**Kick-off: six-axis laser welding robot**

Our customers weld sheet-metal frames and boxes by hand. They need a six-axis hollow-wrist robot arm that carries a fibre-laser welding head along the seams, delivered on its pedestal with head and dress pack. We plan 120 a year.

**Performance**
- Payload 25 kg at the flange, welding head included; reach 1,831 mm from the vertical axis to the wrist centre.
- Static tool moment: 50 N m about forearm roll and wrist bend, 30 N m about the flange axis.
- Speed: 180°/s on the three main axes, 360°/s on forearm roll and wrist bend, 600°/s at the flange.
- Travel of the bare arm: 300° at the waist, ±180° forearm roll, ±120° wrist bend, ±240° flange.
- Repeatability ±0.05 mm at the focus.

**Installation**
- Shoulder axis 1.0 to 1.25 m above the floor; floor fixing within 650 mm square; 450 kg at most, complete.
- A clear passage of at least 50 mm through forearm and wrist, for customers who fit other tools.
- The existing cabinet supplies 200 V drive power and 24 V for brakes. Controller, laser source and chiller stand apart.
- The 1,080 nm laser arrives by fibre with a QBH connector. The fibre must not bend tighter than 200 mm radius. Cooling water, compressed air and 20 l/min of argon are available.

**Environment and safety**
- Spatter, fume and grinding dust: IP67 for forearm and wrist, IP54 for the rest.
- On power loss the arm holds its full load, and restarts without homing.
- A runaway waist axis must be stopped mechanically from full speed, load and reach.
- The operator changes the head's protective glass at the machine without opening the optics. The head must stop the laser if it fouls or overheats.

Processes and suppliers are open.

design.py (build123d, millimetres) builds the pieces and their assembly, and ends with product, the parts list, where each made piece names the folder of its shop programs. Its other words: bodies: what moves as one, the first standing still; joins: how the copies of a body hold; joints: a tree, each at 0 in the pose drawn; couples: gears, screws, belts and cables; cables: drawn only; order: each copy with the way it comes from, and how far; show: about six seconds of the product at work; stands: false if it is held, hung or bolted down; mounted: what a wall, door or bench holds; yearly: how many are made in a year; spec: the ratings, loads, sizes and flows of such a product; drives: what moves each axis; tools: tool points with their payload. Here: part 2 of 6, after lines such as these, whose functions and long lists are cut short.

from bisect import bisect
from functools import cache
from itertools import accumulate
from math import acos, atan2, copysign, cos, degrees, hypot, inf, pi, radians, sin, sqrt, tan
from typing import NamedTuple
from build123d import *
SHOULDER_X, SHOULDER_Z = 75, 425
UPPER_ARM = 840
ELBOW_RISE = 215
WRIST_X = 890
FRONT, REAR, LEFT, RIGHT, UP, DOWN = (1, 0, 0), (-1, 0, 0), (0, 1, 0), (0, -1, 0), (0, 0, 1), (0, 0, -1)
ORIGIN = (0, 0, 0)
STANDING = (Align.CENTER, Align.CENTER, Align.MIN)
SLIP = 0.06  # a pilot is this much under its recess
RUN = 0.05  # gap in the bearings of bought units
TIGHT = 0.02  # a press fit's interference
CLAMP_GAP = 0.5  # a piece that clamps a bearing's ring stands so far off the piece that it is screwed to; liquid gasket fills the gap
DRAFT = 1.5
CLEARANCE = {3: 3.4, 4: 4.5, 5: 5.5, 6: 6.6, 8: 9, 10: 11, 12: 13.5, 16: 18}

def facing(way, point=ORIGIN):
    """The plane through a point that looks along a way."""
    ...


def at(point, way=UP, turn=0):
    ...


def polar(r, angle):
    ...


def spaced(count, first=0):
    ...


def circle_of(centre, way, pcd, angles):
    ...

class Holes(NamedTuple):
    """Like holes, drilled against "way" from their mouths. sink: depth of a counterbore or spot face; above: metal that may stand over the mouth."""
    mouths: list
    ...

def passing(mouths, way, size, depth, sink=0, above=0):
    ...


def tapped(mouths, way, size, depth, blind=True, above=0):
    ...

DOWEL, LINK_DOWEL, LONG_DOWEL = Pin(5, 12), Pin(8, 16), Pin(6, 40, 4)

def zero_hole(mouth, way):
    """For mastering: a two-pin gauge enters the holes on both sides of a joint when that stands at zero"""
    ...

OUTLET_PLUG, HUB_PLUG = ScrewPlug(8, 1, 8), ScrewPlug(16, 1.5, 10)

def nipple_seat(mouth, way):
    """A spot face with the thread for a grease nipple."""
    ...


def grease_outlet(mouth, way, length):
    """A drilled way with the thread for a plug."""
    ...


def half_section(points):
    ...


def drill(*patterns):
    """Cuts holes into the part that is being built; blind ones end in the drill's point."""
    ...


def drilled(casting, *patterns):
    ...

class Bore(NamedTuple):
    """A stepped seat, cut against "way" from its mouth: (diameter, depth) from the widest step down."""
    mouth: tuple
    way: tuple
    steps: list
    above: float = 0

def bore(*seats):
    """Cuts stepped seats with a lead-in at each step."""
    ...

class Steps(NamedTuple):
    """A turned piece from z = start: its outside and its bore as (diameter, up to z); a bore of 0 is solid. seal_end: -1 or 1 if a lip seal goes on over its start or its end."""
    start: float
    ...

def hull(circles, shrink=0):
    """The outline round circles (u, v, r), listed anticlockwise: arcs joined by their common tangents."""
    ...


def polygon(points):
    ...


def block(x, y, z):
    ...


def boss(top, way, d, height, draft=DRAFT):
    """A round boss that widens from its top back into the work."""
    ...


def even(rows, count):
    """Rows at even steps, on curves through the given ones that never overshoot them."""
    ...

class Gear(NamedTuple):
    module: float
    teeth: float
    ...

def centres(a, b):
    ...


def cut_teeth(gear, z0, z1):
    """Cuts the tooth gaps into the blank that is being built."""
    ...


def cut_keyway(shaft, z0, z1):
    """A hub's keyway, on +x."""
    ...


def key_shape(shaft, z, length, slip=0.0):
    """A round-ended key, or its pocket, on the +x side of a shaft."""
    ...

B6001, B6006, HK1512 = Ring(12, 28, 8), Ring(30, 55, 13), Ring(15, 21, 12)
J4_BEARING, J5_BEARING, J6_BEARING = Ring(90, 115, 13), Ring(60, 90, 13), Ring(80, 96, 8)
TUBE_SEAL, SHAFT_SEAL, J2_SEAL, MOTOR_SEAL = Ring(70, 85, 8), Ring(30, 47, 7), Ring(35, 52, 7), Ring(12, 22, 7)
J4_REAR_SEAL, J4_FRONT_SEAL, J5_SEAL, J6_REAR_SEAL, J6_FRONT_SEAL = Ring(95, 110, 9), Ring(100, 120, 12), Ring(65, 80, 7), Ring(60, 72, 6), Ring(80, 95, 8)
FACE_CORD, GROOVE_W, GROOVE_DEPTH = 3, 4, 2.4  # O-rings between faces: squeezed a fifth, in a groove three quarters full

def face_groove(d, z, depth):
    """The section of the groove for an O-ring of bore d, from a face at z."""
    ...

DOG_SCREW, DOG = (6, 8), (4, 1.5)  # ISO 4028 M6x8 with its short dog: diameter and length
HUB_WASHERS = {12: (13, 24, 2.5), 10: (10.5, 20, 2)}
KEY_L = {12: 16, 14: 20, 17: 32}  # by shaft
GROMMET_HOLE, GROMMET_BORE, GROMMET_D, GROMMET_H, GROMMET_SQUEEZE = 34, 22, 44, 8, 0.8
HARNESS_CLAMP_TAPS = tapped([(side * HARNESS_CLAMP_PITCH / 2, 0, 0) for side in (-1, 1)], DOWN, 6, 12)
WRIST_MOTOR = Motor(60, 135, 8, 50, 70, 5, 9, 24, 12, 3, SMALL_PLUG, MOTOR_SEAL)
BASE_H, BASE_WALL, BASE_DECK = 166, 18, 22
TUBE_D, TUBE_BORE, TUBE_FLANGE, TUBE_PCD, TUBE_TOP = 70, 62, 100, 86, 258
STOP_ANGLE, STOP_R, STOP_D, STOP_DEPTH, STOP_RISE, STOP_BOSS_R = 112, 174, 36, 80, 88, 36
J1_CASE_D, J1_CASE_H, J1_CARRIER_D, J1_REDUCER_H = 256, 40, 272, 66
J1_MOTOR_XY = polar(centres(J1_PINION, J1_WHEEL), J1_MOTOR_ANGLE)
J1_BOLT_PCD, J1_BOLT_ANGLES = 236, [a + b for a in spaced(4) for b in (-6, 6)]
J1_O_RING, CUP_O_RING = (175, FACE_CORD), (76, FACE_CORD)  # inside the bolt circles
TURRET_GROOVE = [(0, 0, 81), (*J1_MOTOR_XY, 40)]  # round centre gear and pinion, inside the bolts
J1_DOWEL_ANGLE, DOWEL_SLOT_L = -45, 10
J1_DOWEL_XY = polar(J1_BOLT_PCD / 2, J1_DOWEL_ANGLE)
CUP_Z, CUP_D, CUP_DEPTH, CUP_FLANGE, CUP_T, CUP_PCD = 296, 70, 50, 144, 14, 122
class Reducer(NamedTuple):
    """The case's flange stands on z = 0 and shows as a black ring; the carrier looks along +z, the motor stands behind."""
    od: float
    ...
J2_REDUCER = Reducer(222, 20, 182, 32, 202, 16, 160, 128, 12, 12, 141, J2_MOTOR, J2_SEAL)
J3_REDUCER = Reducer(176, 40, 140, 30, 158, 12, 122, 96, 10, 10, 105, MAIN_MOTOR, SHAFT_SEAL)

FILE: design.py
def make_reducer_input(size):
    r, start = size.seal.d / 2, size.motor_z() + size.motor.shoulder + 0.5
    with BuildPart() as gear:
        revolve(half_section([(size.motor.shaft / 2, start), (r - 1, start), (r, start + 1), (r, -22), (r + 3, -18), (r, -14), (r, 0), (CLEARANCE[6] / 2, 0), (CLEARANCE[6] / 2, -8), (size.motor.shaft / 2, -8)]), Axis.Z)
        cut_keyway(size.motor.shaft, start, start + 26)
    return gear.part


# ---------------------------------------------------------------- Turret

TURRET_Z = BASE_H + J1_REDUCER_H  # the carrier's face
DISC_R, DISC_SKIRT, TURRET_FLOOR, TURRET_WALL = 150, 4, 256, 10
BOWL = [(DISC_R - 3, 246), (174, 294), (182, 314), (182, 380), (260, 460), (260, 600)]  # radius and height: a round foot that grows into the sleeve
SLEEVE = [(118, 258, 30), (SHOULDER_X, SHOULDER_Z, 112), (-110, 470, 55), (-135, 258, 30)]  # seen from the right
J2_FACE, GABLE = -93, (-47, -35)
J2_BOSS_R, J2_PAD, J2_MOTOR_PAD = 109, 2, 177
J2_POST = [(88, 262, 22), (SHOULDER_X, SHOULDER_Z, J2_BOSS_R), (-20, 262, 22)]
TURRET_EDGE = [(-30, 600), (-30, 498), (26, 440), (78, 366), (135, 324), (300, 324)]  # where the walls end, under the cover
COVER_EDGE = [(-40, 600), (-39, 535), (-8, 432), (40, 350), (95, 316), (95, 300)]
J2_MOUTH = (SHOULDER_X, J2_FACE, SHOULDER_Z)
J2_POCKET, J2_MOTOR_BORE, J2_CASE_TAPS, J2_MOTOR_TAPS = J2_REDUCER.housing(J2_MOUTH)
J1_BOLT_SEAT = 250
J1_BOLT_HOLES = passing(circle_of((0, 0, J1_BOLT_SEAT), UP, J1_BOLT_PCD, J1_BOLT_ANGLES), UP, 12, J1_BOLT_SEAT - TURRET_Z, above=TURRET_FLOOR - J1_BOLT_SEAT + 1)
CARRIER_RECESS = Bore((0, 0, TURRET_Z - DISC_SKIRT), DOWN, [(J1_CARRIER_D, DISC_SKIRT)])
TUBE_SEAL_BORE = Bore((0, 0, TURRET_Z), DOWN, [(TUBE_SEAL.od, TUBE_SEAL.width + 1), (TUBE_D + 6, TUBE_TOP - TURRET_Z + 3)])
CUP_BORE = Bore((*J1_MOTOR_XY, CUP_Z), UP, [(CUP_D + 1, CUP_Z - TURRET_Z + 1)])
CUP_PAD_TAPS = tapped(circle_of((*J1_MOTOR_XY, CUP_Z), UP, CUP_PCD, spaced(4)), UP, 8, 17)
J1_OUTLET_ANGLE, J1_OUTLET_R, J1_OUTLET_Z = 225, 70, TURRET_Z + 10  # from above the centre gear to the disc's rim
J1_OUTLET = grease_outlet((*polar(DISC_R, J1_OUTLET_ANGLE), J1_OUTLET_Z), (*polar(1, J1_OUTLET_ANGLE), 0), DISC_R - J1_OUTLET_R + 3)
J1_OUTLET_RISER = Holes([(*polar(J1_OUTLET_R, J1_OUTLET_ANGLE), TURRET_Z)], DOWN, 5, J1_OUTLET_Z - TURRET_Z, blind=True)
GABLE_GROMMET = Bore((-100, GABLE[0] - 3, 385), RIGHT, [(GROMMET_HOLE, 16)])
J2_NIPPLE = nipple_seat((SHOULDER_X, J2_FACE + J2_REDUCER.reach + 1, SHOULDER_Z + J2_BOSS_R + 1.5), UP)
J2_GREASE_WAY = Holes(J2_NIPPLE.mouths, UP, 5, J2_BOSS_R + 3 - J2_REDUCER.spigot / 2)
LIFTING_TAPS = tapped([(x, GABLE[0], z) for x, z in ((-125, 480), (-60, 495), (-130, 425), (-60, 445))], RIGHT, 8, GABLE[1] - GABLE[0], blind=False)  # for the transport bracket
TURRET_DOWEL_HOLE = LINK_DOWEL.tight([(*J1_DOWEL_XY, TURRET_Z)], DOWN)
TURRET_ZEROS = (zero_hole((-DISC_R, 0, 242), REAR), zero_hole((SHOULDER_X + J2_BOSS_R, -80, SHOULDER_Z), FRONT))
TURRET_CLAMP_Z = 276
TURRET_CLAMP_HOLES = passing([(x, J2_FACE + J2_PAD, TURRET_CLAMP_Z) for x, _, _ in HARNESS_CLAMP_TAPS.mouths], RIGHT, 6, GABLE[1] - J2_FACE - J2_PAD)
# The lug for the end stop is cast as a wedge on the disc's rim; its two flanks are milled parallel to the radius.
LUG_ANGLE, LUG_W, LUG_Z, LUG_FILLET = STOP_ANGLE - 180, 30, (231, 251), 10
LUG_WEDGE = [(75, -163, 8), (77, -100, 8), (36, -130, 8), (59, -170, 8)]
LUG_FLANKS = [[(*tuple((Rot(0, 0, LUG_ANGLE) * Pos(DISC_R + LUG_FILLET + u, side * (LUG_W / 2 + LUG_FILLET + v))).position)[:2], LUG_FILLET)
               for u, v in ((0, 0), (40, 0), (40, 14), (0, 14))[::side]] for side in (1, -1)]
LUG_CUT = (TURRET_Z - DISC_SKIRT, LUG_Z[1] + 3)
COVER_WALL, COVER_GAP = 4, 3.5  # the gap takes the scatter of both castings
FRONT_LEAN = 14  # of the sleeve's lower front


def sleeve_spot(y, down):
    """A place on the sleeve's lower front, so far down from the J2 axis."""
    along, r = radians(FRONT_LEAN), SLEEVE[1][2] - y * tan(radians(DRAFT))
    return (SHOULDER_X + r * cos(along) - down * sin(along), y, SHOULDER_Z - r * sin(along) - down * cos(along))


def lifted(points, way, by):
    return [tuple(Vector(p) + Vector(way) * by) for p in points]


# The cover touches the turret only with four milled bosses, which slide in from the left along four milled flats; their span is cut up to 0.2 over that of the flats.
COVER_SPOTS = {(cos(radians(FRONT_LEAN)), 0, -sin(radians(FRONT_LEAN))): [sleeve_spot(28, -12), sleeve_spot(58, 42)],
               REAR: [(SLEEVE[2][0] - SLEEVE[2][2] + y * tan(radians(DRAFT)), y, z) for y, z in ((8, 440), (48, 372))]}
COVER_SEAT, COVER_BOSS_D, FLAT_DEPTH, FLAT_HALF, FLAT_RUN_OUT = 9.5, 14, 2, 9, 10
COVER_TAPS = [tapped(lifted(spots, way, -FLAT_DEPTH), way, 5, TURRET_WALL, False, 1) for way, spots in COVER_SPOTS.items()]
COVER_HOLES = [passing(lifted(spots, way, COVER_SEAT), way, 5, COVER_SEAT + FLAT_DEPTH) for way, spots in COVER_SPOTS.items()]
# The motor cover from right to left: y, the ridge's height, how far the other corners are drawn in.
COVER_SLOPE = [(-45, 546), (3, 577)]  # the facet beside the arm
COVER_ROWS = [(-45, 576, 0), (0, 576, 0), (172, 573, 0), (219, 524, 20)]


def across(y, circles, shrink=0.0):
    return facing(RIGHT, (0, y, 0)) * hull(circles, shrink)


def side_cut(edge):
    """All to the left of an edge of (y, z) points."""
    return Solid.extrude(polygon([(-300, y, z) for y, z in [*edge, (320, edge[-1][1] - 0.1), (320, 620)]]), (600, 0, 0))


def turret_body(wall=0.0, start=GABLE[0], floor=BOWL[0][1]):
    """The bowl inside the sleeve, which narrows both ways from the middle."""
    with BuildPart() as body:
        loft([across(y, SLEEVE, wall + abs(y) * tan(radians(DRAFT))) for y in (start, 0, 265)], ruled=True)
        revolve(half_section([(0, BOWL[0][1]), *[(r - wall, z) for r, z in BOWL], (0, BOWL[-1][1])]), Axis.Z, mode=Mode.INTERSECT)
        split(bisect_by=Plane.XY.offset(floor + 0.5 * (floor == BOWL[0][1])))
    return body.part


def stop_lug():
    tip, root = min(y - r for _, y, r in LUG_WEDGE) - 1, max(y + r for _, y, r in LUG_WEDGE) + 1
    lean = (root - tip) * tan(radians(DRAFT))
    with BuildPart() as lug:
        with BuildSketch(Plane.XY.offset(LUG_Z[0] - 3)):
            add(hull(LUG_WEDGE))
        extrude(amount=LUG_Z[1] - LUG_Z[0] + 6)
        extrude(polygon([(0, tip, LUG_Z[0]), (0, root, LUG_Z[0] - lean), (0, root, LUG_Z[1] + lean), (0, tip, LUG_Z[1])]), STOP_R, dir=FRONT, mode=Mode.INTERSECT)
    return lug.part


def flat_ends(point, way, side):
    """The centres of the two run-outs of a flat at a cover screw, outside it (side 1) or inside."""
    middle = Vector(point) + Vector(way) * side * FLAT_RUN_OUT
    return [middle + Vector(way).cross(Vector(LEFT)) * end * FLAT_HALF for end in (-1, 1)]


def cover_flats():
    return [Solid.extrude(across(p[1] - FLAT_HALF, [(end.X, end.Z, FLAT_RUN_OUT) for end in flat_ends(p, holes.way, 1)]), (0, 60, 0)) for holes in COVER_TAPS for p in holes.mouths]


def turret_skin(stock=0.0):
    bottom = TURRET_Z - DISC_SKIRT - stock
    with BuildPart() as skin:
        revolve(half_section([(0, bottom), (DISC_R - 4, bottom), (DISC_R - 4, bottom + stock + 1), (DISC_R, TURRET_Z + 4), (DISC_R, 248), (DISC_R - 4, 252), (60, 259), (0, 259)]), Axis.Z)
        add(turret_body())
        add(stop_lug())
        loft([across(y, J2_POST, (J2_FACE - y) * tan(radians(DRAFT))) for y in (J2_FACE + J2_PAD, GABLE[1])])
        add(boss((SHOULDER_X, J2_FACE - stock, SHOULDER_Z), RIGHT, 2 * J2_BOSS_R - 2 - stock / 20, J2_PAD + stock))
        add(boss(GABLE_GROMMET.mouth, RIGHT, GROMMET_D + 4, 8, 8).moved(Pos(0, -stock, 0)))
    return skin.part


def turret_room(stock=0.0):
    """Open to the upper left; the pad for the J1 motor stands in it."""
    pad = (*J1_MOTOR_XY, CUP_Z + stock)
    with BuildPart() as room:
        add(turret_body(TURRET_WALL, GABLE[1], TURRET_FLOOR))
        add(boss(pad, UP, CUP_D + 20, 50, 1), mode=Mode.SUBTRACT)
        for turn in (0, 90):
            extrude(at(pad, UP, turn) * hull([(-CUP_PCD / 2, 0, 11), (CUP_PCD / 2, 0, 11)]), 50, dir=DOWN, mode=Mode.SUBTRACT)
        if stock:
            add(boss((SHOULDER_X, GABLE[1] + stock, SHOULDER_Z), LEFT, J2_MOTOR_PAD, 2 * stock), mode=Mode.SUBTRACT)
    return room.part


def make_turret():
    with BuildPart() as turret:
        add(turret_skin())
        add([turret_room(), side_cut(TURRET_EDGE)], mode=Mode.SUBTRACT)
        add(cover_flats(), mode=Mode.SUBTRACT)
        for flank in LUG_FLANKS:
            extrude(Pos(0, 0, LUG_CUT[0]) * hull(flank), LUG_CUT[1] - LUG_CUT[0], dir=UP, mode=Mode.SUBTRACT)
        bore(CARRIER_RECESS, TUBE_SEAL_BORE, CUP_BORE, J2_POCKET, J2_MOTOR_BORE, GABLE_GROMMET)
        with BuildSketch(Plane.XY.offset(TURRET_Z)):
            add(hull(TURRET_GROOVE, -GROOVE_W / 2))
            add(hull(TURRET_GROOVE, GROOVE_W / 2), mode=Mode.SUBTRACT)
        extrude(amount=GROOVE_DEPTH, mode=Mode.SUBTRACT)
        with Locations((*J1_MOTOR_XY, CUP_Z)):
            add(Solid.revolve(half_section(face_groove(CUP_O_RING[0], 0, -GROOVE_DEPTH)), 360, Axis.Z), mode=Mode.SUBTRACT)
        drill(J1_BOLT_HOLES, CUP_PAD_TAPS, *J1_OUTLET, J1_OUTLET_RISER, J2_CASE_TAPS, J2_MOTOR_TAPS, J2_NIPPLE, J2_GREASE_WAY, LIFTING_TAPS, *COVER_TAPS,
              TURRET_DOWEL_HOLE, TURRET_CLAMP_HOLES, *TURRET_ZEROS)
    return turret.part


def cover_body(wall):
    over = COVER_GAP + COVER_WALL
    sections = []
    for y, ridge, drawn in COVER_ROWS:
        circles = [(158 - drawn, 330 + drawn, 16), (SHOULDER_X, SHOULDER_Z, SLEEVE[1][2] + over - drawn), (55, ridge - 60, 60),
                   (SLEEVE[2][0] + drawn, SLEEVE[2][1] - 1.5 * drawn, SLEEVE[2][2] + over), (drawn - 157, 330 + drawn, 16)]
        sections.append(across(y - wall * (drawn > 0), circles, wall * (1.3 if drawn else 1) + max(y, 0) * tan(radians(1.2))))
    with BuildPart() as body:
        loft(sections, ruled=True)
        (y0, z0), (y1, z1) = COVER_SLOPE
        split(bisect_by=Plane((0, y0, z0), z_dir=(0, z1 - z0, y0 - y1)).offset(wall))
    return body.part


def motor_cover_casting(stock=0.0):
    """Slides on from the left, over the J1 and J2 motors."""
    bowl = block((-300, 300), (-100, 100), (0, 700)) + block((-300, 300), (100, BOWL[2][0] + COVER_GAP), (0, 345))
    with BuildPart() as cover:
        add(cover_body(0))
        add(cover_body(COVER_WALL), mode=Mode.SUBTRACT)
        add(side_cut(COVER_EDGE), mode=Mode.INTERSECT)
        add(turret_body(0.5 - COVER_GAP) & bowl, mode=Mode.SUBTRACT)
        for holes in COVER_HOLES:
            add([boss(p, holes.way, COVER_BOSS_D, holes.depth + stock) for p in holes.mouths])
    return cover.part


def make_motor_cover():
    return drilled(motor_cover_casting(), *COVER_HOLES)


# ---------------------------------------------------------------- Upper arm

J3_FACE = -52  # the elbow's face for the J3 case
SHOULDER_FACE, ELBOW_FACE = J2_FACE - J2_REDUCER.flange - 2, J3_FACE - J3_REDUCER.flange - 2
SHOULDER_R, ELBOW_HUB_R = 116, 94
# Along the arm: z, rear, front, outer side, inner side. It bows backward and outward
ARM_ROWS = [(0, -SHOULDER_R, SHOULDER_R, -254, -102), (70, -126, 95, -269, -110), (150, -138, 56, -278, -134), (250, -153, 17, -282, -142), (350, -161, -3, -281, -141), (450, -160, -8, -273, -139),
            (550, -149, 1, -262, -134), (650, -131, 23, -255, -126), (720, -116, 49, -244, -112), (780, -103, 78, -221, -92), (UPPER_ARM, -ELBOW_HUB_R, ELBOW_HUB_R, -196, -82)]
ARM_WIDEST = (-190, -135)  # the parting's y at the two axes
ARM_FULL = (5, 2.8)  # how square the inner and the outer side are
ARM_WALL, ARM_HOLLOW = 10, (128, 738)


class Hub(NamedTuple):
    """An end of the arm: its reducer, the axis' height, its face, the pocket for the bolts and the seat of the cap."""
    reducer: Reducer
    z: float
    face: float
    pocket: float
    seat: float
    cap: float

    def floor(self):
        return self.face - 28

    def recess(self):
        return Bore((0, self.face, self.z), LEFT, [(self.reducer.carrier, 6)])

    def middle_hole(self):
        """The grease outlet, and the way to the bolt of the reducer's input."""
        return tapped([(0, self.floor(), self.z)], RIGHT, HUB_PLUG.d, 22, blind=False)._replace(fine=HUB_PLUG.pitch)

    def dowel_slot(self):
        """The recess centres the carrier; its dowel only clocks it, in a radial slot. The mouths are the centres of the slot's ends"""
        ends = [self.reducer.pcd + side * (DOWEL_SLOT_L - LINK_DOWEL.d) for side in (-1, 1)]
        return LINK_DOWEL.slip([p for pcd in ends for p in circle_of((0, self.face - 6, self.z), RIGHT, pcd, [180 / self.reducer.bolts])], LEFT)

    def washer(self):
        return HUB_WASHERS[self.reducer.bolt]

    def bolt_holes(self):
        return passing(circle_of((0, self.floor() + 2, self.z), RIGHT, self.reducer.pcd, spaced(self.reducer.bolts)), RIGHT, self.reducer.bolt, 20, above=2)._replace(sink_d=self.washer()[1] + 1)

    def cap_points(self, y):
        return circle_of((0, y, self.z), RIGHT, (self.pocket + self.cap) / 2 - 2, spaced(4, 45))

    def cap_taps(self):
        return tapped(self.cap_points(self.seat), RIGHT, 5, 10)

    def cap_holes(self):
        return passing(self.cap_points(self.seat - 4), RIGHT, 5, 4, above=70)

    def cap_room(self, stock=0.0):
        return Solid.make_cylinder(self.cap / 2 - stock, 100, facing(RIGHT, (0, self.seat - stock, self.z)))


HUBS = (Hub(J2_REDUCER, 0, SHOULDER_FACE, 156, -216, 190), Hub(J3_REDUCER, UPPER_ARM, ELBOW_FACE, 120, -152, 150))
ARM_GROMMETS = (Bore((-4, -135, 186), LEFT, [(GROMMET_HOLE, 26)]), Bore((-45, -116, 676), LEFT, [(GROMMET_HOLE, 28)]))
CLAMP_PADS, CLAMP_PITCH = ((-68, -280, 138), (-62, -254, 700)), 46
CLAMP_TAPS = tapped([(x + side * CLAMP_PITCH / 2, y, z) for x, y, z in CLAMP_PADS for side in (-1, 1)], RIGHT, 5, 9)
CAP_CROWN, CAP_WALL = 6, 5
ARM_EARTH_TAP = tapped([(-28, HUBS[0].floor(), 0)], RIGHT, 5, 10)
ARM_ZEROS = (zero_hole((110, -128, 0), FRONT), zero_hole((-92, -106, UPPER_ARM), REAR))
DIMPLE = (5, UPPER_ARM + 36, 38)  # x, z and diameter of the recess in the elbow cap


def arm_parting(z):
    return ARM_WIDEST[0] + (ARM_WIDEST[1] - ARM_WIDEST[0]) * z / UPPER_ARM


def arm_section(z, x0, x1, y0, y1):
    """Two half superellipses that lean in from the parting by the draft."""
    mid, x, half, edges = arm_parting(z), (x0 + x1) / 2, (x1 - x0) / 2, []
    for high, power in zip((y1 - mid, y0 - mid), ARM_FULL):
        lean = min(tan(radians(DRAFT)) * abs(high), 0.6 * half)
        turns = [k * pi / 400 for k in range(401)]
        rise = [abs(sin(t)) ** (2 / power) if 0 < k < 400 else 0 for k, t in enumerate(turns)]
        fine = [Vector(x + (half - lean * r) * copysign(abs(cos(t)) ** (2 / power), cos(t)), mid + high * r, z) for t, r in zip(turns, rise)]
        run = [0, *accumulate((b - a).length for a, b in zip(fine, fine[1:]))]
        spots = [(bisect(run, s := run[-1] * k / 12) - 1, s) for k in range(1, 12)]
        points = [fine[0], *(fine[i] + (fine[i + 1] - fine[i]) * ((s - run[i]) / (run[i + 1] - run[i])) for i, s in spots), fine[-1]]
        ways = [Vector(-lean, way * high, 0).normalized() * (run[-1] / 12) for way in (1, -1)]
        edges.append(Edge.make_spline(points, ways, parameters=list(range(13)), scale=False))
    return Wire(edges)


def hub_rows(row, way):
    """Rows that close an end as a dome about the joint's axis."""
    z, _, r, y0, y1 = row
    rows = []
    for f in (0.97, 0.9, 0.8, 0.65, 0.5, 0.35, 0.22, 0.12):
        s = z + way * r * sqrt(1 - f * f)
        rows.append((s, -r * f, r * f, arm_parting(s) + (y0 - arm_parting(z)) * f ** 0.85, arm_parting(s) + (y1 - arm_parting(z)) * f ** 0.42))
    return rows


@cache
def arm_rows():
    return even(hub_rows(ARM_ROWS[0], -1)[::-1] + ARM_ROWS + hub_rows(ARM_ROWS[-1], 1), 48)


@cache
def arm_body():
    return Solid.make_loft([arm_section(*row) for row in arm_rows()])


def arm_skin(stock=0.0):
    with BuildPart() as skin:
        add(arm_body())
        add([block((-200, 200), (hub.face + stock, 0), (hub.z - 220, hub.z + 220)) for hub in HUBS], mode=Mode.SUBTRACT)
        add([boss((x, y + stock, z), LEFT, GROMMET_D + 2 - stock / 3.5, 20 + stock, 8) for x, y, z in (seat.mouth for seat in ARM_GROMMETS)])
        for x, y, z in CLAMP_PADS:
            loft([across(y + rise, [(x - CLAMP_PITCH / 2, z, 11 + rise / 7), (x + CLAMP_PITCH / 2, z, 11 + rise / 7)]) for rise in (-stock, 26)])
    return skin.part


def arm_room():
    """The hollow of the limb, the two bolt pockets, and the ducts that join them."""
    rows = [row for row in arm_rows() if ARM_HOLLOW[0] - 15 < row[0] < ARM_HOLLOW[1] + 15]
    with BuildPart() as room:
        add(Solid.make_loft([arm_section(z, x0 + ARM_WALL, x1 - ARM_WALL, y0 + ARM_WALL + 1, y1 - ARM_WALL) for z, x0, x1, y0, y1 in rows]))
        for hub, (x, y, z), (x_end, y_end, z_end) in ((HUBS[0], (-8, -178, 40), (-40, -200, 150)), (HUBS[1], (-4, -134, UPPER_ARM - 30), (-36, -170, 715))):
            add(Solid.make_cylinder(hub.pocket / 2, 150, facing(RIGHT, (0, hub.floor(), hub.z))))
            depth = (hub.floor() - hub.seat) / 2 - 8 * (hub.z == 0) - 6
            loft([Pos(u, v, w) * hull([(-24, 0, depth), (24, 0, depth)]) for u, v, w in ((x, y, z), (x_end, y_end, z_end))])
    return room.part


def make_upper_arm():
    with BuildPart() as arm:
        add(arm_skin())
        add([arm_room(), *(hub.cap_room() for hub in HUBS)], mode=Mode.SUBTRACT)
        bore(*(hub.recess() for hub in HUBS), *ARM_GROMMETS)
        drill(*(holes for hub in HUBS for holes in (hub.middle_hole(), hub.bolt_holes(), hub.cap_taps())), CLAMP_TAPS, ARM_EARTH_TAP, *ARM_ZEROS)
        for slot in (hub.dowel_slot() for hub in HUBS):
            extrude(across(slot.mouths[0][1], [(x, z, slot.d / 2) for x, _, z in slot.mouths]), slot.depth, RIGHT, mode=Mode.SUBTRACT)
    return arm.part


def dimple(hub, wall=0.0):
    x, z, d = DIMPLE
    return boss((x, hub.seat - 20 + wall, z), LEFT, d - 2 + 2 * wall, 50, 5)


def hub_cap_casting(hub, stock=0.0):
    """Cut from the arm's own skin, so that it lies flush."""
    plug = lambda d: Solid.make_cone(d / 2 + stock * tan(radians(DRAFT)), d / 2 - (80 - stock) * tan(radians(DRAFT)), 80, facing(RIGHT, (0, hub.seat + stock, hub.z)))
    with BuildPart() as hollow:
        add(plug(hub.cap - 1 - 2 * CAP_WALL))
        add(arm_body().moved(Pos(0, CAP_CROWN, 0)), mode=Mode.INTERSECT)
        add([Solid.make_cylinder(9, 80, facing(RIGHT, point)) for point in hub.cap_points(hub.seat + stock)], mode=Mode.SUBTRACT)
        if hub is HUBS[1]:
            add(dimple(hub, CAP_WALL), mode=Mode.SUBTRACT)
    with BuildPart() as cap:
        add(plug(hub.cap - 1))
        add(arm_body(), mode=Mode.INTERSECT)
        add(hollow.part, mode=Mode.SUBTRACT)
        if hub is HUBS[1]:
            add(dimple(hub), mode=Mode.SUBTRACT)
    return cap.part


def make_hub_cap(hub):
    return drilled(hub_cap_casting(hub), hub.cap_holes())


CONDUIT_D, CLAMP_RISE, CLAMP_FOOT = 28, 21, 5
CLAMP_HOLES = passing([(x, y - CLAMP_FOOT, z) for x, y, z in CLAMP_TAPS.mouths], RIGHT, 5, CLAMP_FOOT)


def make_conduit_clamp():
    with BuildPart() as clamp:
        with BuildSketch():
            SlotCenterToCenter(CLAMP_PITCH, 22)
            with GridLocations(CLAMP_PITCH, 0, 2, 1):
                Circle(CLEARANCE[5] / 2, mode=Mode.SUBTRACT)
        extrude(amount=CLAMP_FOOT)
        with BuildSketch(Plane.XZ.offset(-16)):
            with Locations((0, CLAMP_RISE)):
                RectangleRounded(CONDUIT_D + 8, 2 * CLAMP_RISE - 1, 12)
                Circle(CONDUIT_D / 2, mode=Mode.SUBTRACT)  # its ribs grip the conduit's corrugations
        extrude(amount=32)
    return clamp.part


# ---------------------------------------------------------------- Elbow housing and J4

J4_PINION, J4_WHEEL, GEARHEAD_RATIO = Gear(1.5, 21), Gear(1.5, 85), 15
J4_MOTOR_Z = ELBOW_RISE - centres(J4_PINION, J4_WHEEL)
BARREL_R, LOBE_R, BARREL_REAR, BARREL_SEAM, BULKHEAD, J4_FACE, J4_CASE_FRONT, FOREARM_REAR = 93, 50, 232, 256, 337, 353, 411, 429
EGG = [(0, ELBOW_RISE, BARREL_R), (0, J4_MOTOR_Z, LOBE_R)]
WEB = [(0, 0, 97), (285, 122, 36), (280, 153, 26), (150, 133, 50)]  # seen from the right
WEB_EDGES, WEB_ROUND = (3, 14, 10, 14), 22
SWELL_Z, SWELL_TOP, SWELL = 122, 180, [(120, 16), (245, 64), (330, 34)]  # leads the web into the barrel, and is flat under the passage: x and radius
WEB_W, ELBOW_WALL = -2 * J3_FACE, 9
REAR_EDGE = [(70, 340), (70, 118), (BARREL_SEAM, 160), (BARREL_SEAM, 340)]  # the rear cover's seam
NECK_R, NECK_WALL, NECK_X = 60, 24, (BARREL_REAR, BARREL_SEAM - 10, 277)  # the seam's corner is the neck's tension edge: it is well rounded, and the wall thickens toward it
SEAM_R, SEAM_WALL, SEAM_PAD, SEAM_PAD_D, SEAM_PAD_DRAFT = 20, 16, (80, 125), 60, 76  # its rear corner likewise: a flat cone thickens each side wall there
J3_WELL = 148  # the motor's well in the left side
J3_POCKET, J3_MOTOR_BORE, J3_CASE_TAPS, J3_MOTOR_TAPS = J3_REDUCER.housing((0, J3_FACE, 0))
J3_COVER_PCD, J3_COVER_ANGLES, J3_COVER_FLANGE, J3_COVER_H = 172, (75, 105, 180, 255, 285), 6, 158

J3_COVER_TAPS = tapped(circle_of((0, -J3_FACE, 0), LEFT, J3_COVER_PCD, J3_COVER_ANGLES), LEFT, 5, 10)
J3_COVER_HOLES = passing(circle_of((0, 0, J3_COVER_FLANGE), UP, J3_COVER_PCD, J3_COVER_ANGLES), UP, 5, J3_COVER_FLANGE)
ELBOW_GROMMET = Bore((160, -J3_FACE, 45), LEFT, [(GROMMET_HOLE, ELBOW_WALL + 1)])
J3_NIPPLE = nipple_seat((-WEB[0][2], J3_FACE + J3_REDUCER.reach + 1, 0), REAR)
J3_GREASE_WAY = Holes(J3_NIPPLE.mouths, REAR, 5, WEB[0][2] + 2 - J3_REDUCER.spigot / 2)
J4_CASE_POINTS = [*circle_of((0, 0, ELBOW_RISE), FRONT, 166, (-22.5, 22.5, 67.5, 112.5, 157.5, 202.5)), *circle_of((0, 0, J4_MOTOR_Z), FRONT, 80, (-30, -150))]
J4_CASE_TAPS = tapped([(J4_FACE, y, z) for _, y, z in J4_CASE_POINTS], FRONT, 6, 18)
J4_DOWEL_POINTS = circle_of((0, 0, ELBOW_RISE), FRONT, 166, (0, 180))
J4_DOWEL_HOLES = DOWEL.tight([(J4_FACE, y, z) for _, y, z in J4_DOWEL_POINTS], FRONT)
ELBOW_ZERO = zero_hole((1.5 - WEB[0][2], -38, 0), REAR)
ELBOW_BRACKET_TAP = tapped([(102, J3_FACE, 12)], RIGHT, 8, ELBOW_WALL, blind=False)  # a screw blanks it
J4_SEAL_BORE = Bore((J4_FACE, 0, ELBOW_RISE), FRONT, [(J4_REAR_SEAL.od, J4_REAR_SEAL.width + 0.5), (J4_REAR_SEAL.d + 8, J4_FACE - BULKHEAD + 1)])
GEARHEAD_D, GEARHEAD_L, GEARHEAD_PILOT, GEARHEAD_PCD, GEARHEAD_SHAFT = 60, 60, 40, 52, 14
GEARHEAD_BORE = Bore((J4_FACE, 0, J4_MOTOR_Z), FRONT, [(GEARHEAD_PILOT, J4_FACE - BULKHEAD + 1)])
GEARHEAD_HOLES = passing(circle_of((J4_FACE, 0, J4_MOTOR_Z), FRONT, GEARHEAD_PCD, spaced(4, 45)), FRONT, 5, J4_FACE - BULKHEAD, sink=6)
REAR_COVER_POINTS = circle_of((0, 0, ELBOW_RISE), FRONT, 158, (5, 55, 125, 175))
REAR_COVER_TAPS = tapped([(BARREL_SEAM, y, z) for _, y, z in REAR_COVER_POINTS], REAR, 5, 10)
REAR_COVER_HOLES = passing([(BARREL_SEAM - 8, y, z) for _, y, z in REAR_COVER_POINTS], REAR, 5, 8, above=30)
PASSAGE = 57
# A pipe carries the passage through the elbow and J4; a dog-point screw locks it in the forearm's rear wall. The wrist motors' cables lie outside it, in a slot on the left
PIPE_D, PIPE_X, PIPE_SEAT, PIPE_LOCK_X, PIPE_HOLE = 60, BARREL_REAR - 3, 15, 442, 64
SLOT_W, SLOT_R, SLOT_CORNER = 23, 37, 4
# Across J4 those cables are flat. They are clamped in a junction on the bulkhead and in a drum on the ring gear, and roll between the drum and a tape on the barrel's wall
RIBBON_T, RIBBON_W, LANES_X = 2.2, 11, (279, 329)
JUNCTION_ANGLE, JUNCTION_R, JUNCTION_SIZE, JUNCTION_PITCH, JUNCTION_FOOT = -30, 61, (14, 22, 60), 34, 4
JUNCTION_SEAT = at((BULKHEAD, 0, ELBOW_RISE), FRONT, JUNCTION_ANGLE) * Pos(JUNCTION_R, 0)
JUNCTION_HOLES = passing([(0, side * JUNCTION_PITCH / 2, -JUNCTION_FOOT) for side in (-1, 1)], DOWN, 4, JUNCTION_FOOT)
JUNCTION_TAPS = tapped([tuple((JUNCTION_SEAT * Pos(x, y)).position) for x, y, _ in JUNCTION_HOLES.mouths], REAR, 4, 9.5)
TAPE_T, TAPE_START, TAPE_SPAN = 1, 20, 76  # two strips, end to end


def egg_section(wall, x):
    return facing(FRONT, (x, 0, 0)) * hull(EGG, wall + (J4_FACE - x) * tan(radians(DRAFT)))


def egg_body(wall, x0, x1, edge=0):
    """The barrel about J4 with the lobe for its motor; it narrows to the rear."""
    with BuildPart() as egg:
        loft([egg_section(wall, x) for x in (x0, x1)])
        if edge:
            fillet(egg.edges().group_by(Axis.X)[0], edge)
    return egg.part


def web_body(wall):
    """Its edges are rounded, little at the hub and more toward the barrel."""
    section = lambda y, share: across(y, [(x, z, r - share * edge) for (x, z, r), edge in zip(WEB, WEB_EDGES)], wall + y * tan(radians(2)))
    flank = WEB_W / 2 - wall - WEB_ROUND
    with BuildPart() as web:
        loft([section(0, 0), section(flank, 0)])
        loft([section(flank + WEB_ROUND * share, share ** 2) for share in (0, 0.5, 1)])
        mirror(about=Plane.XZ)
    return web.part


def rear_cut(gap=0.0):
    (x0, top), (_, z0), (x1, z1), _ = REAR_EDGE
    with BuildPart() as cut:
        with BuildSketch(Plane.XZ) as side:
            Polygon((x0 + gap, top), (x0 + gap, z0 + gap), (x1, z1 + gap), (x1, top), align=None)
            fillet(side.vertices().sort_by(Axis.Y)[1], NECK_R + 4 * gap)
            fillet(side.vertices().sort_by(Axis.Y)[0], SEAM_R)
        extrude(amount=120, both=True)
    return cut.part


def barrel_wall(x):
    """The radius of the barrel's inside."""
    return BARREL_R - ELBOW_WALL - (J4_FACE - x) * tan(radians(DRAFT))


def elbow_skin(stock=0.0):
    with BuildPart() as skin:
        with BuildSketch(Plane.XY.offset(SWELL_Z)):
            with BuildLine():
                ThreePointArc(*SWELL)
                Polyline(SWELL[-1], (SWELL[-1][0], 0), (SWELL[0][0], 0), SWELL[0])
            make_face()
        revolve(axis=Axis((0, 0, SWELL_Z), FRONT))
        split(bisect_by=Plane.XY.offset(SWELL_TOP), keep=Keep.BOTTOM)
        add(egg_body(0, BARREL_REAR, J4_FACE + 2 * stock, 16))
        add(web_body(0))
    return skin.part


def j3_well(stock=0.0):
    return Solid.make_cone(J3_WELL / 2, J3_WELL / 2 + 2, 60, facing(LEFT, J3_MOTOR_BORE.mouth).offset(stock))


def elbow_room():
    with BuildPart() as room:
        loft([egg_section(wall, x) for wall, x in zip((NECK_WALL, NECK_WALL, ELBOW_WALL, ELBOW_WALL), (*NECK_X, BULKHEAD))], ruled=True)
        add((web_body(ELBOW_WALL) & block((20, 310), (-60, 60), (-40, 220))) - Solid.make_cylinder(J3_COVER_PCD / 2 + 6, WEB_W, facing(LEFT, (0, J3_FACE, 0))))
        add([Solid.make_cylinder(8, 29, facing(REAR, (NECK_X[-1] - 4, y, z))) for _, y, z in REAR_COVER_POINTS], mode=Mode.SUBTRACT)
        add([boss((SEAM_PAD[0], side * (WEB_W / 2 - SEAM_WALL), SEAM_PAD[1]), (0, -side, 0), SEAM_PAD_D, SEAM_WALL - ELBOW_WALL + 1, SEAM_PAD_DRAFT) for side in (-1, 1)], mode=Mode.SUBTRACT)
        add(Solid.make_cylinder(19, 80, Plane((50, 24, 22), z_dir=(2, 0, 1))))  # the way for the J3 motor's leads
    return room.part


def make_elbow_housing():
    with BuildPart() as elbow:
        add(elbow_skin())
        add([elbow_room(), j3_well(), rear_cut()], mode=Mode.SUBTRACT)
        bore(J3_POCKET, J3_MOTOR_BORE, J4_SEAL_BORE, GEARHEAD_BORE, ELBOW_GROMMET)
        drill(J3_CASE_TAPS, J3_MOTOR_TAPS, J3_COVER_TAPS, J3_NIPPLE, J3_GREASE_WAY, J4_CASE_TAPS, J4_DOWEL_HOLES, GEARHEAD_HOLES, REAR_COVER_TAPS, ELBOW_ZERO, ELBOW_BRACKET_TAP, JUNCTION_TAPS)
    return elbow.part


def elbow_cover_casting():
    """Closes the barrel's rear and the J4 motor's channel; the passage goes through it. Its seam is bedded in liquid gasket, and so is the J3 motor cover's flange."""
    with BuildPart() as cover:
        add(elbow_skin())
        add([egg_body(COVER_WALL, BARREL_REAR + COVER_WALL, J4_FACE, 16 - COVER_WALL), web_body(COVER_WALL) & block((REAR_EDGE[0][0], 310), (-60, 60), (-60, 220))], mode=Mode.SUBTRACT)
        add([Solid.make_cylinder(8, 40, facing(FRONT, (BARREL_REAR, y, z))) & egg_body(1, BARREL_REAR + 1, J4_FACE, 15) for _, y, z in REAR_COVER_POINTS])
        add(rear_cut(0.5), mode=Mode.INTERSECT)
        add(Solid.make_cylinder(PIPE_HOLE / 2, 14, facing(FRONT, (BARREL_REAR - 2, 0, ELBOW_RISE))), mode=Mode.SUBTRACT)
    return cover.part


def make_elbow_cover():
    return drilled(elbow_cover_casting(), REAR_COVER_HOLES)


def j3_hood(wall, stock):
    """The wall grows by half toward the top."""
    with BuildPart() as hood:
        loft([Pos(0, 0, z) * hull([(x, y, 50) for x, y in ((34, 22), (-22, 22), (-22, -22), (34, -22))], inset + z / 40) for z, inset in ((-stock, wall), (J3_COVER_H - 1.5 * wall, 1.5 * wall))])
        fillet(hood.edges().group_by(Axis.Z)[-1], 14 - wall)
    return hood.part


def j3_cover_casting(stock=0.0):
    with BuildPart() as cover:
        add(boss((0, 0, J3_COVER_FLANGE), UP, J3_COVER_PCD + 12, J3_COVER_FLANGE + stock))
        add(j3_hood(0, stock))
        add(j3_hood(COVER_WALL, stock), mode=Mode.SUBTRACT)
    return cover.part


def make_j3_cover():
    return drilled(j3_cover_casting(), J3_COVER_HOLES)


# The J4 gear case and all that turns in it is drawn along z, which is the forearm's axis
J4_TEETH_Z, J4_PINION_Z, J4_BEARING_Z = (354.5, 370.5), (354, 376), 383
J4_SHAFT_BORE, J4_BOLT_PCD, J4_RETAINER_D, J4_RETAINER_PCD = PIPE_D + 0.2, 75, 150, 136
# The two bearings stand back to back. The ring gear's hub clamps their inner rings together, which preloads them; the retainer clamps the outer rings.
J4_SEAT_END = J4_BEARING_Z + 2 * J4_BEARING.width
J4_CHAMBER = [(0, 0, J4_WHEEL.radius(1) + 3), (0, J4_MOTOR_Z - ELBOW_RISE, J4_PINION.radius(1) + 5)]
J4_CHAMBER_END = J4_BEARING_Z - 4
J4_BEARING_BORE = Bore((0, 0, J4_CASE_FRONT), UP, [(J4_BEARING.od, J4_CASE_FRONT - J4_BEARING_Z), (J4_BEARING.od - 7, J4_CASE_FRONT - J4_CHAMBER_END + 1)])
J4_CASE_HOLES = passing([(y, z - ELBOW_RISE, J4_CASE_FRONT) for _, y, z in J4_CASE_POINTS], UP, 6, J4_CASE_FRONT - J4_FACE, sink=12)
J4_CASE_DOWEL_HOLES = DOWEL.slip([(y, z - ELBOW_RISE, J4_FACE) for _, y, z in J4_DOWEL_POINTS], DOWN)
J4_CASE_ZERO = zero_hole((0, BARREL_R - 1, 400), LEFT)
J4_BRACKET_TAP = tapped([(*polar(BARREL_R - 1, 60), 391)], (*polar(1, 60), 0), 6, 8, above=1)
STEADY_Z = J4_CHAMBER_END + 1  # a needle bearing carries the pinion's nose; its seat in light alloy is R6
STEADY_BORE = Bore((*J4_CHAMBER[1][:2], J4_CHAMBER_END), DOWN, [(HK1512.od - 2 * TIGHT, HK1512.width + 2), (12, HK1512.width + 10)])
J4_RETAINER_TAPS = tapped(circle_of((0, 0, J4_CASE_FRONT), UP, J4_RETAINER_PCD, spaced(8)), UP, 5, 12)
J4_NIPPLE = nipple_seat((BARREL_R, 0, J4_TEETH_Z[1] + 1.5), FRONT)
J4_GREASE_WAY = Holes(J4_NIPPLE.mouths, FRONT, 5, BARREL_R - J4_CHAMBER[0][2] + 2)
J4_OUTLET = grease_outlet((0, J4_MOTOR_Z - ELBOW_RISE - LOBE_R, sum(J4_TEETH_Z) / 2 + 3.5), RIGHT, LOBE_R - J4_CHAMBER[1][2] + 2)
J4_RETAINER = Steps(J4_SEAT_END, [(J4_BEARING.od - SLIP, J4_CASE_FRONT + CLAMP_GAP), (J4_RETAINER_D, FOREARM_REAR - 2)], [(J4_BEARING.od - 7, 415), (J4_FRONT_SEAL.od, FOREARM_REAR - 2)])
J4_RETAINER_HOLES = passing(circle_of((0, 0, FOREARM_REAR - 2), UP, J4_RETAINER_PCD, spaced(8)), UP, 5, FOREARM_REAR - 2 - J4_CASE_FRONT - CLAMP_GAP, sink=6)
J4_SHAFT = Steps(J4_BEARING_Z - 3, [(J4_BEARING.d, J4_SEAT_END), (J4_FRONT_SEAL.d, FOREARM_REAR + 3)], [(J4_SHAFT_BORE, FOREARM_REAR + 3)])
J4_LONG_ANGLES, J4_SHORT_ANGLES = [a for a in spaced(12) if a % 90], spaced(4)[1:]
J4_SHAFT_HOLES = passing(circle_of((0, 0, J4_SHAFT.start), DOWN, J4_BOLT_PCD, J4_LONG_ANGLES), DOWN, 6, FOREARM_REAR + 3 - J4_SHAFT.start)
J4_SHAFT_TAPS = tapped(circle_of((0, 0, J4_SHAFT.start), DOWN, J4_BOLT_PCD, J4_SHORT_ANGLES), DOWN, 6, 13)
J4_SHAFT_DOWEL_HOLE = DOWEL.tight([(-J4_BOLT_PCD / 2, 0, FOREARM_REAR + 3)], UP)
J4_WHEEL_FLOOR = J4_SHAFT.start - CLAMP_GAP
J4_WHEEL_BLANK = Steps(BULKHEAD + 4, [(J4_REAR_SEAL.d, J4_TEETH_Z[0]), (2 * J4_WHEEL.radius(1), J4_TEETH_Z[1]), (J4_BEARING.d + 7, J4_BEARING_Z)],
                       [(J4_SHAFT_BORE, J4_WHEEL_FLOOR), (J4_BEARING.d + SLIP, J4_BEARING_Z)], seal_end=-1)
J4_WHEEL_HOLES = [passing(circle_of((0, 0, J4_WHEEL_BLANK.start), DOWN, J4_BOLT_PCD, angles), DOWN, 6, J4_WHEEL_FLOOR - J4_WHEEL_BLANK.start, sink=15) for angles in (J4_SHORT_ANGLES, J4_LONG_ANGLES)]
# A thin scissor gear beside the ring gear takes up the backlash: six rubber bushes, squeezed on one side, turn it against the pinion's other flank.
SCISSOR_T, SCISSOR_PCD, SCISSOR_BUSH, SCISSOR_WASHER, SCISSOR_SQUEEZE = 4, 109, (3.1, 7, 4.1), (3.2, 9, 0.8), 0.38
SCISSOR_BLANK = Steps(J4_TEETH_Z[1], [(2 * J4_WHEEL.radius(1), J4_TEETH_Z[1] + SCISSOR_T)], [(J4_WHEEL_BLANK.outside[-1][0] + 0.1, J4_TEETH_Z[1] + SCISSOR_T)])
SCISSOR_TAPS = tapped(circle_of((0, 0, J4_TEETH_Z[1]), UP, SCISSOR_PCD, spaced(6)), UP, 3, 9)
SCISSOR_HOLES = Holes(circle_of((0, 0, J4_TEETH_Z[1] + SCISSOR_T), UP, SCISSOR_PCD, spaced(6, degrees(2 * SCISSOR_SQUEEZE / SCISSOR_PCD))), UP, SCISSOR_BUSH[1], SCISSOR_T)
# The drum for the flat cables: they come from the slot along its channel, are folded, and leave through a slit, which a screw draws shut on them.
DRUM_D, DRUM_BORE, DRUM_Z, DRUM_PCD, DRUM_FOOT = 82, PIPE_D + 0.6, (270, J4_WHEEL_BLANK.start), 69, 6
NIP_X, NIP_LIP, NIP_LUG, NIP_SCREW_Y, NIP_PILOT = (33, 35), 18, (39, 25), 20.5, 2.4
DRUM_HOLES = passing(circle_of((0, 0, DRUM_Z[0]), DOWN, DRUM_PCD, spaced(3, 45)), DOWN, 3, DRUM_Z[1] - DRUM_Z[0], sink=DRUM_Z[1] - DRUM_Z[0] - DRUM_FOOT)
DRUM_TAPS = tapped([(x, y, DRUM_Z[1]) for x, y, _ in DRUM_HOLES.mouths], DOWN, 3, 8)
NIP_HOLE = passing([(NIP_LUG[0], NIP_SCREW_Y, (DRUM_Z[0] + LANES_X[0]) / 2)], FRONT, 3, NIP_LUG[0] - NIP_X[1])
NIP_PILOT_HOLE = Holes([(NIP_X[0], *NIP_HOLE.mouths[0][1:])], FRONT, NIP_PILOT, 7, blind=True)
# On the bench the scissor gear stands 0.3 proud of the pinion's flanks. The pinion's tooth ends are pointed, 0.5 a flank at 30 degrees, and wind it up as the case slides home.
POINTING, POINTING_ANGLE, POINTING_DEPTH = [(14.7, 0, 1.25), (18.2, 0, 2.7)], 30, 1.6  # the cone that runs along each gap, where it meets the end face
# The pinion is drawn from the gearhead's face; it is shrunk on the keyed shaft.
GEARHEAD_SHOULDER, GEARHEAD_REACH, J4_NOSE_END = 5, 33.5, STEADY_Z + HK1512.width - BULKHEAD
J4_PINION_TEETH = tuple(z - BULKHEAD for z in J4_PINION_Z)
J4_PINION_BLANK = Steps(GEARHEAD_SHOULDER, [(27, J4_PINION_TEETH[0]), (2 * J4_PINION.radius(1), J4_PINION_TEETH[1]), (HK1512.d - 0.01, J4_NOSE_END)], [(GEARHEAD_SHAFT, GEARHEAD_REACH + 0.5), (0, J4_NOSE_END)])
J4_PINION_HOLE = passing([(0, 0, J4_NOSE_END)], UP, 5, J4_NOSE_END - GEARHEAD_REACH)
J4_KEYWAY = (GEARHEAD_SHOULDER, GEARHEAD_SHOULDER + KEY_L[GEARHEAD_SHAFT] + 1)
GEARHEAD_TAPS = tapped(circle_of(ORIGIN, UP, GEARHEAD_PCD, spaced(4, 45)), UP, 5, 12)
GEARHEAD_MOTOR_TAPS = tapped(WRIST_MOTOR.corners((0, 0, -GEARHEAD_L), DOWN), DOWN, 5, 12, blind=False)
GEARHEAD_END_TAP = tapped([(0, 0, GEARHEAD_REACH)], UP, 5, 13)


def j4_case_skin(stock=0.0):
    circles = [(0, z - ELBOW_RISE, r) for _, z, r in EGG]
    with BuildPart() as skin:
        loft([Pos(0, 0, z) * hull(circles, (z - J4_FACE) * tan(radians(1))) for z in (J4_FACE - stock, J4_CASE_FRONT + stock)])
        chamfer(skin.edges().group_by(Axis.Z)[-1], 2 + stock)
    return skin.part


def j4_chamber(stock=0.0):
    with BuildPart() as chamber:
        for u, v, r in J4_CHAMBER:
            with Locations((u, v, J4_FACE - stock)):
                Cone(r + 1 + stock / 26, r, J4_CHAMBER_END - J4_FACE + stock, align=STANDING)
    return chamber.part


def make_j4_gear_case():
    with BuildPart() as case:
        add(j4_case_skin())
        add(j4_chamber(), mode=Mode.SUBTRACT)
        bore(J4_BEARING_BORE, STEADY_BORE)
        drill(J4_CASE_HOLES, J4_CASE_DOWEL_HOLES, J4_RETAINER_TAPS, J4_NIPPLE, J4_GREASE_WAY, *J4_OUTLET, J4_CASE_ZERO, J4_BRACKET_TAP)
    return case.part


def make_j4_retainer():
    with BuildPart() as retainer:
        revolve(J4_RETAINER.profile(), Axis.Z)
        drill(J4_RETAINER_HOLES)
    return retainer.part


def cut_cable_slot(steps):
    add(block((0, SLOT_R), (-SLOT_W / 2, SLOT_W / 2), (steps.start, steps.inside[0][1])), mode=Mode.SUBTRACT)


def make_j4_shaft():
    with BuildPart() as shaft:
        revolve(J4_SHAFT.profile(), Axis.Z)
        cut_cable_slot(J4_SHAFT)
        drill(J4_SHAFT_HOLES, J4_SHAFT_TAPS, J4_SHAFT_DOWEL_HOLE)
    return shaft.part


def make_j4_ring_gear():
    with BuildPart() as gear:
        revolve(J4_WHEEL_BLANK.profile(), Axis.Z)
        cut_teeth(J4_WHEEL, *J4_TEETH_Z)
        cut_cable_slot(J4_WHEEL_BLANK)
        drill(*J4_WHEEL_HOLES, SCISSOR_TAPS, DRUM_TAPS)
    return gear.part


def make_j4_scissor_gear():
    with BuildPart() as gear:
        revolve(SCISSOR_BLANK.profile(), Axis.Z)
        cut_teeth(J4_WHEEL, SCISSOR_BLANK.start, SCISSOR_BLANK.start + SCISSOR_T)
        drill(SCISSOR_HOLES)
    return gear.part


def make_cable_drum():
    (z0, z1), (lanes_start, lanes_end) = DRUM_Z, LANES_X
    with BuildPart() as drum:
        add(block((NIP_X[0] - 4, NIP_LUG[0]), (0, NIP_LUG[1]), (z0, lanes_start)))
        revolve(Steps(z0, [(DRUM_D, z1)]).profile(), Axis.Z)
        bore(Bore((0, 0, z0), DOWN, [(DRUM_BORE, z1 - z0)]))
        add(block((0, SLOT_R), (-SLOT_W / 2, SLOT_W / 2), DRUM_Z), mode=Mode.SUBTRACT)
        add(block(NIP_X, (0, DRUM_D), (z0, lanes_end)), mode=Mode.SUBTRACT)
        add(block((NIP_X[0], DRUM_D), (NIP_LIP, DRUM_D), LANES_X), mode=Mode.SUBTRACT)
        drill(DRUM_HOLES, NIP_HOLE, NIP_PILOT_HOLE)
    return drum.part


def make_junction():
    """Its foot lies on z = 0. The round cables are plugged in at its far end, and the flat ones leave its clamp along y."""
    with BuildPart() as junction:
        with BuildSketch():
            RectangleRounded(*JUNCTION_SIZE[:2], 2)
        extrude(amount=-JUNCTION_SIZE[2])
        with BuildSketch():
            SlotCenterToCenter(JUNCTION_PITCH, 10, rotation=90)
        extrude(amount=-JUNCTION_FOOT)
        drill(JUNCTION_HOLES)
    return junction.part


def make_glide_tape():
    """As it sticks on the barrel's wall, from +x on."""
    with BuildPart() as tape:
        revolve(half_section([(barrel_wall(x) - t, x) for x, t in zip((*LANES_X, *LANES_X[::-1]), (0, 0, TAPE_T, TAPE_T))]), Axis.Z, TAPE_SPAN - 0.2)
    return tape.part


def make_pipe_wiper():
    """Closes the elbow cover round the pipe; its flange lies inside the wall, on z = 0."""
    with BuildPart() as wiper:
        revolve(Steps(-COVER_WALL, [(PIPE_HOLE + GROMMET_SQUEEZE, 0), (PIPE_HOLE + 5, 2)], [(PIPE_D, 2)]).profile(), Axis.Z)
    return wiper.part


def keyed_gear(blank, gear, z0, z1):
    with BuildPart() as wheel:
        revolve(blank.profile(), Axis.Z)
        cut_teeth(gear, z0, z1)
        cut_keyway(blank.inside[0][0], blank.start, blank.inside[-1][1])
    return wheel.part


def make_j4_pinion():
    with BuildPart() as pinion:
        revolve(J4_PINION_BLANK.profile(), Axis.Z)
        cut_teeth(J4_PINION, *J4_PINION_TEETH)
        gap = Solid.make_loft([(Pos(0, 0, J4_PINION_TEETH[1] - deep) * hull(POINTING, deep * tan(radians(POINTING_ANGLE)))).outer_wire() for deep in (0, POINTING_DEPTH)], ruled=True)
        with PolarLocations(0, J4_PINION.teeth, 180 / J4_PINION.teeth):
            add(gap, mode=Mode.SUBTRACT)
        cut_keyway(GEARHEAD_SHAFT, *J4_KEYWAY)
        drill(J4_PINION_HOLE)
    return pinion.part


def make_gearhead_case():
    """A two-stage planetary gearhead; its face lies on z = 0."""
    with BuildPart() as case:
        revolve(Steps(-GEARHEAD_L + 12, [(GEARHEAD_D, 0), (GEARHEAD_PILOT - SLIP, 3)]).profile(), Axis.Z)
        with BuildSketch(Plane.XY.offset(-GEARHEAD_L)):
            RectangleRounded(WRIST_MOTOR.size + 1, WRIST_MOTOR.size + 1, 5)
        extrude(amount=13)
        revolve(half_section([(0, 3), (8.5 + RUN, 3), (8.5 + RUN, -14), (19, -14), (19, -GEARHEAD_L + 4), (WRIST_MOTOR.pilot / 2, -GEARHEAD_L + 4), (WRIST_MOTOR.pilot / 2, -GEARHEAD_L), (0, -GEARHEAD_L)]), Axis.Z, mode=Mode.SUBTRACT)
        drill(GEARHEAD_TAPS, GEARHEAD_MOTOR_TAPS)
    return case.part


def make_gearhead_output():
    with BuildPart() as output:
        revolve(Steps(-29.5, [(37.5, -14 - RUN), (17, GEARHEAD_SHOULDER), (GEARHEAD_SHAFT + TIGHT, GEARHEAD_REACH)]).profile(), Axis.Z)
        add(key_shape(GEARHEAD_SHAFT, sum(J4_KEYWAY) / 2, KEY_L[GEARHEAD_SHAFT], 0.02))
        drill(GEARHEAD_END_TAP)
    return output.part


def make_gearhead_sun():
    """The input, keyed on the motor's shaft."""
    start = -GEARHEAD_L + WRIST_MOTOR.shoulder
    with BuildPart() as sun:
        revolve(Steps(start, [(38 - 2 * RUN, start + 8), (20, -30)], [(WRIST_MOTOR.shaft, -34), (0, -30)]).profile(), Axis.Z)
        cut_keyway(WRIST_MOTOR.shaft, start, -34)
    return sun.part


# ---------------------------------------------------------------- Forearm

MOUTH_X, MOUTH_D = 795, 82
# Along the forearm: x, radius of the tube, reach of the swelling to the left, its half height, its corner radius.
FOREARM_ROWS = [(FOREARM_REAR, 72, 124, 75, 40), (460, 70, 136, 79, 40), (505, 67, 138, 80, 40), (610, 61, 138, 80, 40), (670, 57, 138, 78, 38), (735, 52, 136, 71, 30), (MOUTH_X, 48, 133, 66, 22)]
FOREARM_WALL, REAR_WALL, FUNNEL_X, LINER_SEAT_X = 6, 452, 752, 722
SIDE_ARM_Y, DECK_Y, DECK_T, NOSE_R = 60, 83, 14, 60
SIDE_ARM_ROOT, ROOT_R = MOUTH_X - 12, 8  # the side arm grows out of the mouth's face with a fillet
HATCH = (REAR_WALL, 641, 66)  # from, to and half height of the opening for the wrist motors
LINER_D, LINER_X, LINER_PRESS = 67, 486, 0.2
FOREARM_RECESS = Bore((FOREARM_REAR, 0, 0), REAR, [(J4_FRONT_SEAL.d + SLIP, 3), (J4_SHAFT_BORE, REAR_WALL - FOREARM_REAR + 1)])
FOREARM_TAPS = tapped(circle_of((FOREARM_REAR + 3, 0, 0), REAR, J4_BOLT_PCD, J4_LONG_ANGLES), REAR, 6, REAR_WALL - FOREARM_REAR - 3, blind=False)
FOREARM_DOWEL_HOLE = DOWEL.slip([(FOREARM_REAR + 3, -J4_BOLT_PCD / 2, 0)], REAR)
FOREARM_SLOT = [(y, side * (SLOT_W / 2 - SLOT_CORNER), SLOT_CORNER) for y, side in ((20, -1), (SLOT_R - SLOT_CORNER, -1), (SLOT_R - SLOT_CORNER, 1), (20, 1))]
FOREARM_ZEROS = (zero_hole((440, 0, 71), UP), zero_hole((WRIST_X, 67, NOSE_R), UP))
LINER_BORE = Bore((FUNNEL_X, 0, 0), FRONT, [(LINER_D - LINER_PRESS, FUNNEL_X - LINER_SEAT_X + 1)])
LINER_SCREW_X, LINER_GROOVE_D, LINER_GROOVE_W = 737, 60.6, 5.4  # a set screw in a groove keeps the liner
LINER_SCREW_TAP = tapped([(LINER_SCREW_X, 0, -52)], DOWN, 5, 23, blind=False, above=1)
LINER_SOCKET = Bore(ORIGIN, DOWN, [(J4_SHAFT_BORE, PIPE_SEAT + 2)])  # the liner grows freely over the pipe's end
# Two O-rings shut the wrist motors' room off from the passage: one in the liner's socket, on the pipe, and one round the liner, in its seat. The pipe's and the liner's screws are set in thread sealant
PIPE_O_RING, LINER_O_RING, LINER_GLAND, LINER_GLAND_W = (PIPE_D, 2), (63, 2), 1.6, 2.7
PIPE_GLAND_D, PIPE_GLAND_X = PIPE_D + 2 * LINER_GLAND, LINER_X + 6
SEAT_GLAND_D, SEAT_GLAND_X = LINER_D - LINER_PRESS - 2 * LINER_GLAND, FUNNEL_X - 6
PIPE_LOCK_WELL = Holes([(PIPE_LOCK_X, 0, -71)], DOWN, CLEARANCE[DOG_SCREW[0]], 27, blind=True, above=1)
PIPE_LOCK_TAP = tapped([(PIPE_LOCK_X, 0, -44)], DOWN, DOG_SCREW[0], 15, blind=False)
PIPE_LOCK_HOLE = Holes([(0, -PIPE_D / 2, PIPE_LOCK_X)], RIGHT, DOG[0] + 0.1, 3)
J4_PIPE = Steps(PIPE_X, [(PIPE_D, LINER_X + PIPE_SEAT)], [(PASSAGE, LINER_X + PIPE_SEAT)])
J5_BEARING_Y = 68
NOSE_SHIM = (J5_SEAL.od + 1, J5_BEARING.od - 0.2, 0.5)  # under the J5 bearing: chosen so that the hypoid case nips the outer ring by 0.02 to 0.04
J5_BORE = Bore((WRIST_X, DECK_Y, 0), LEFT, [(J5_BEARING.od, DECK_Y - J5_BEARING_Y + NOSE_SHIM[2]), (J5_SEAL.od, DECK_Y - SIDE_ARM_Y + 1)])
NOSE_PCD = 105
NOSE_TAPS = tapped(circle_of((WRIST_X, DECK_Y, 0), LEFT, NOSE_PCD, spaced(6)), LEFT, 5, 15)
NOSE_DOWEL_HOLE = DOWEL.tight([(WRIST_X, DECK_Y, -NOSE_PCD / 2)], LEFT)
GEAR_CASE_POINTS, GEAR_CASE_DOWEL_POINTS = [(656, -44), (656, 0), (656, 44)], [(656, -56), (656, 56)]
GEAR_CASE_TAPS = tapped([(x, DECK_Y, z) for x, z in GEAR_CASE_POINTS], LEFT, 6, DECK_T, blind=False)
DECK_DOWEL_HOLES = Holes([(x, DECK_Y, z) for x, z in GEAR_CASE_DOWEL_POINTS], LEFT, LONG_DOWEL.d + 0.03, 9, blind=True)
SIDE_COVER_POINTS = [(x, side * z) for x, z in ((495, 72), (590, 72), (690, 62), (772, 54)) for side in (-1, 1)]
SIDE_COVER_TAPS = tapped([(x, DECK_Y, z) for x, z in SIDE_COVER_POINTS], LEFT, 4, 10)
SIDE_COVER_HOLES = passing([(x, DECK_Y + 32, z) for x, z in SIDE_COVER_POINTS], LEFT, 4, 32, above=22)
EQUIPMENT_TAPS = (tapped([(684, 14, 59)], UP, 10, 10, False, 6), tapped([(548, 36, 70), (676, 58, 69)], UP, 5, 10, False, 6))  # for brackets on the forearm's back


@cache
def forearm_body(wall=0.0, x0=FOREARM_REAR, x1=MOUTH_X):
    rows = [(x0, *FOREARM_ROWS[0][1:]), *FOREARM_ROWS[1:-1], (x1, *FOREARM_ROWS[-1][1:])]
    sections = [facing(FRONT, (x, 0, 0)) * hull([(0, 0, r), (reach - corner, corner - half, corner), (reach - corner, half - corner, corner)], wall) for x, r, reach, half, corner in even(rows, 18)]
    return Solid.make_loft([section.outer_wire() for section in sections])
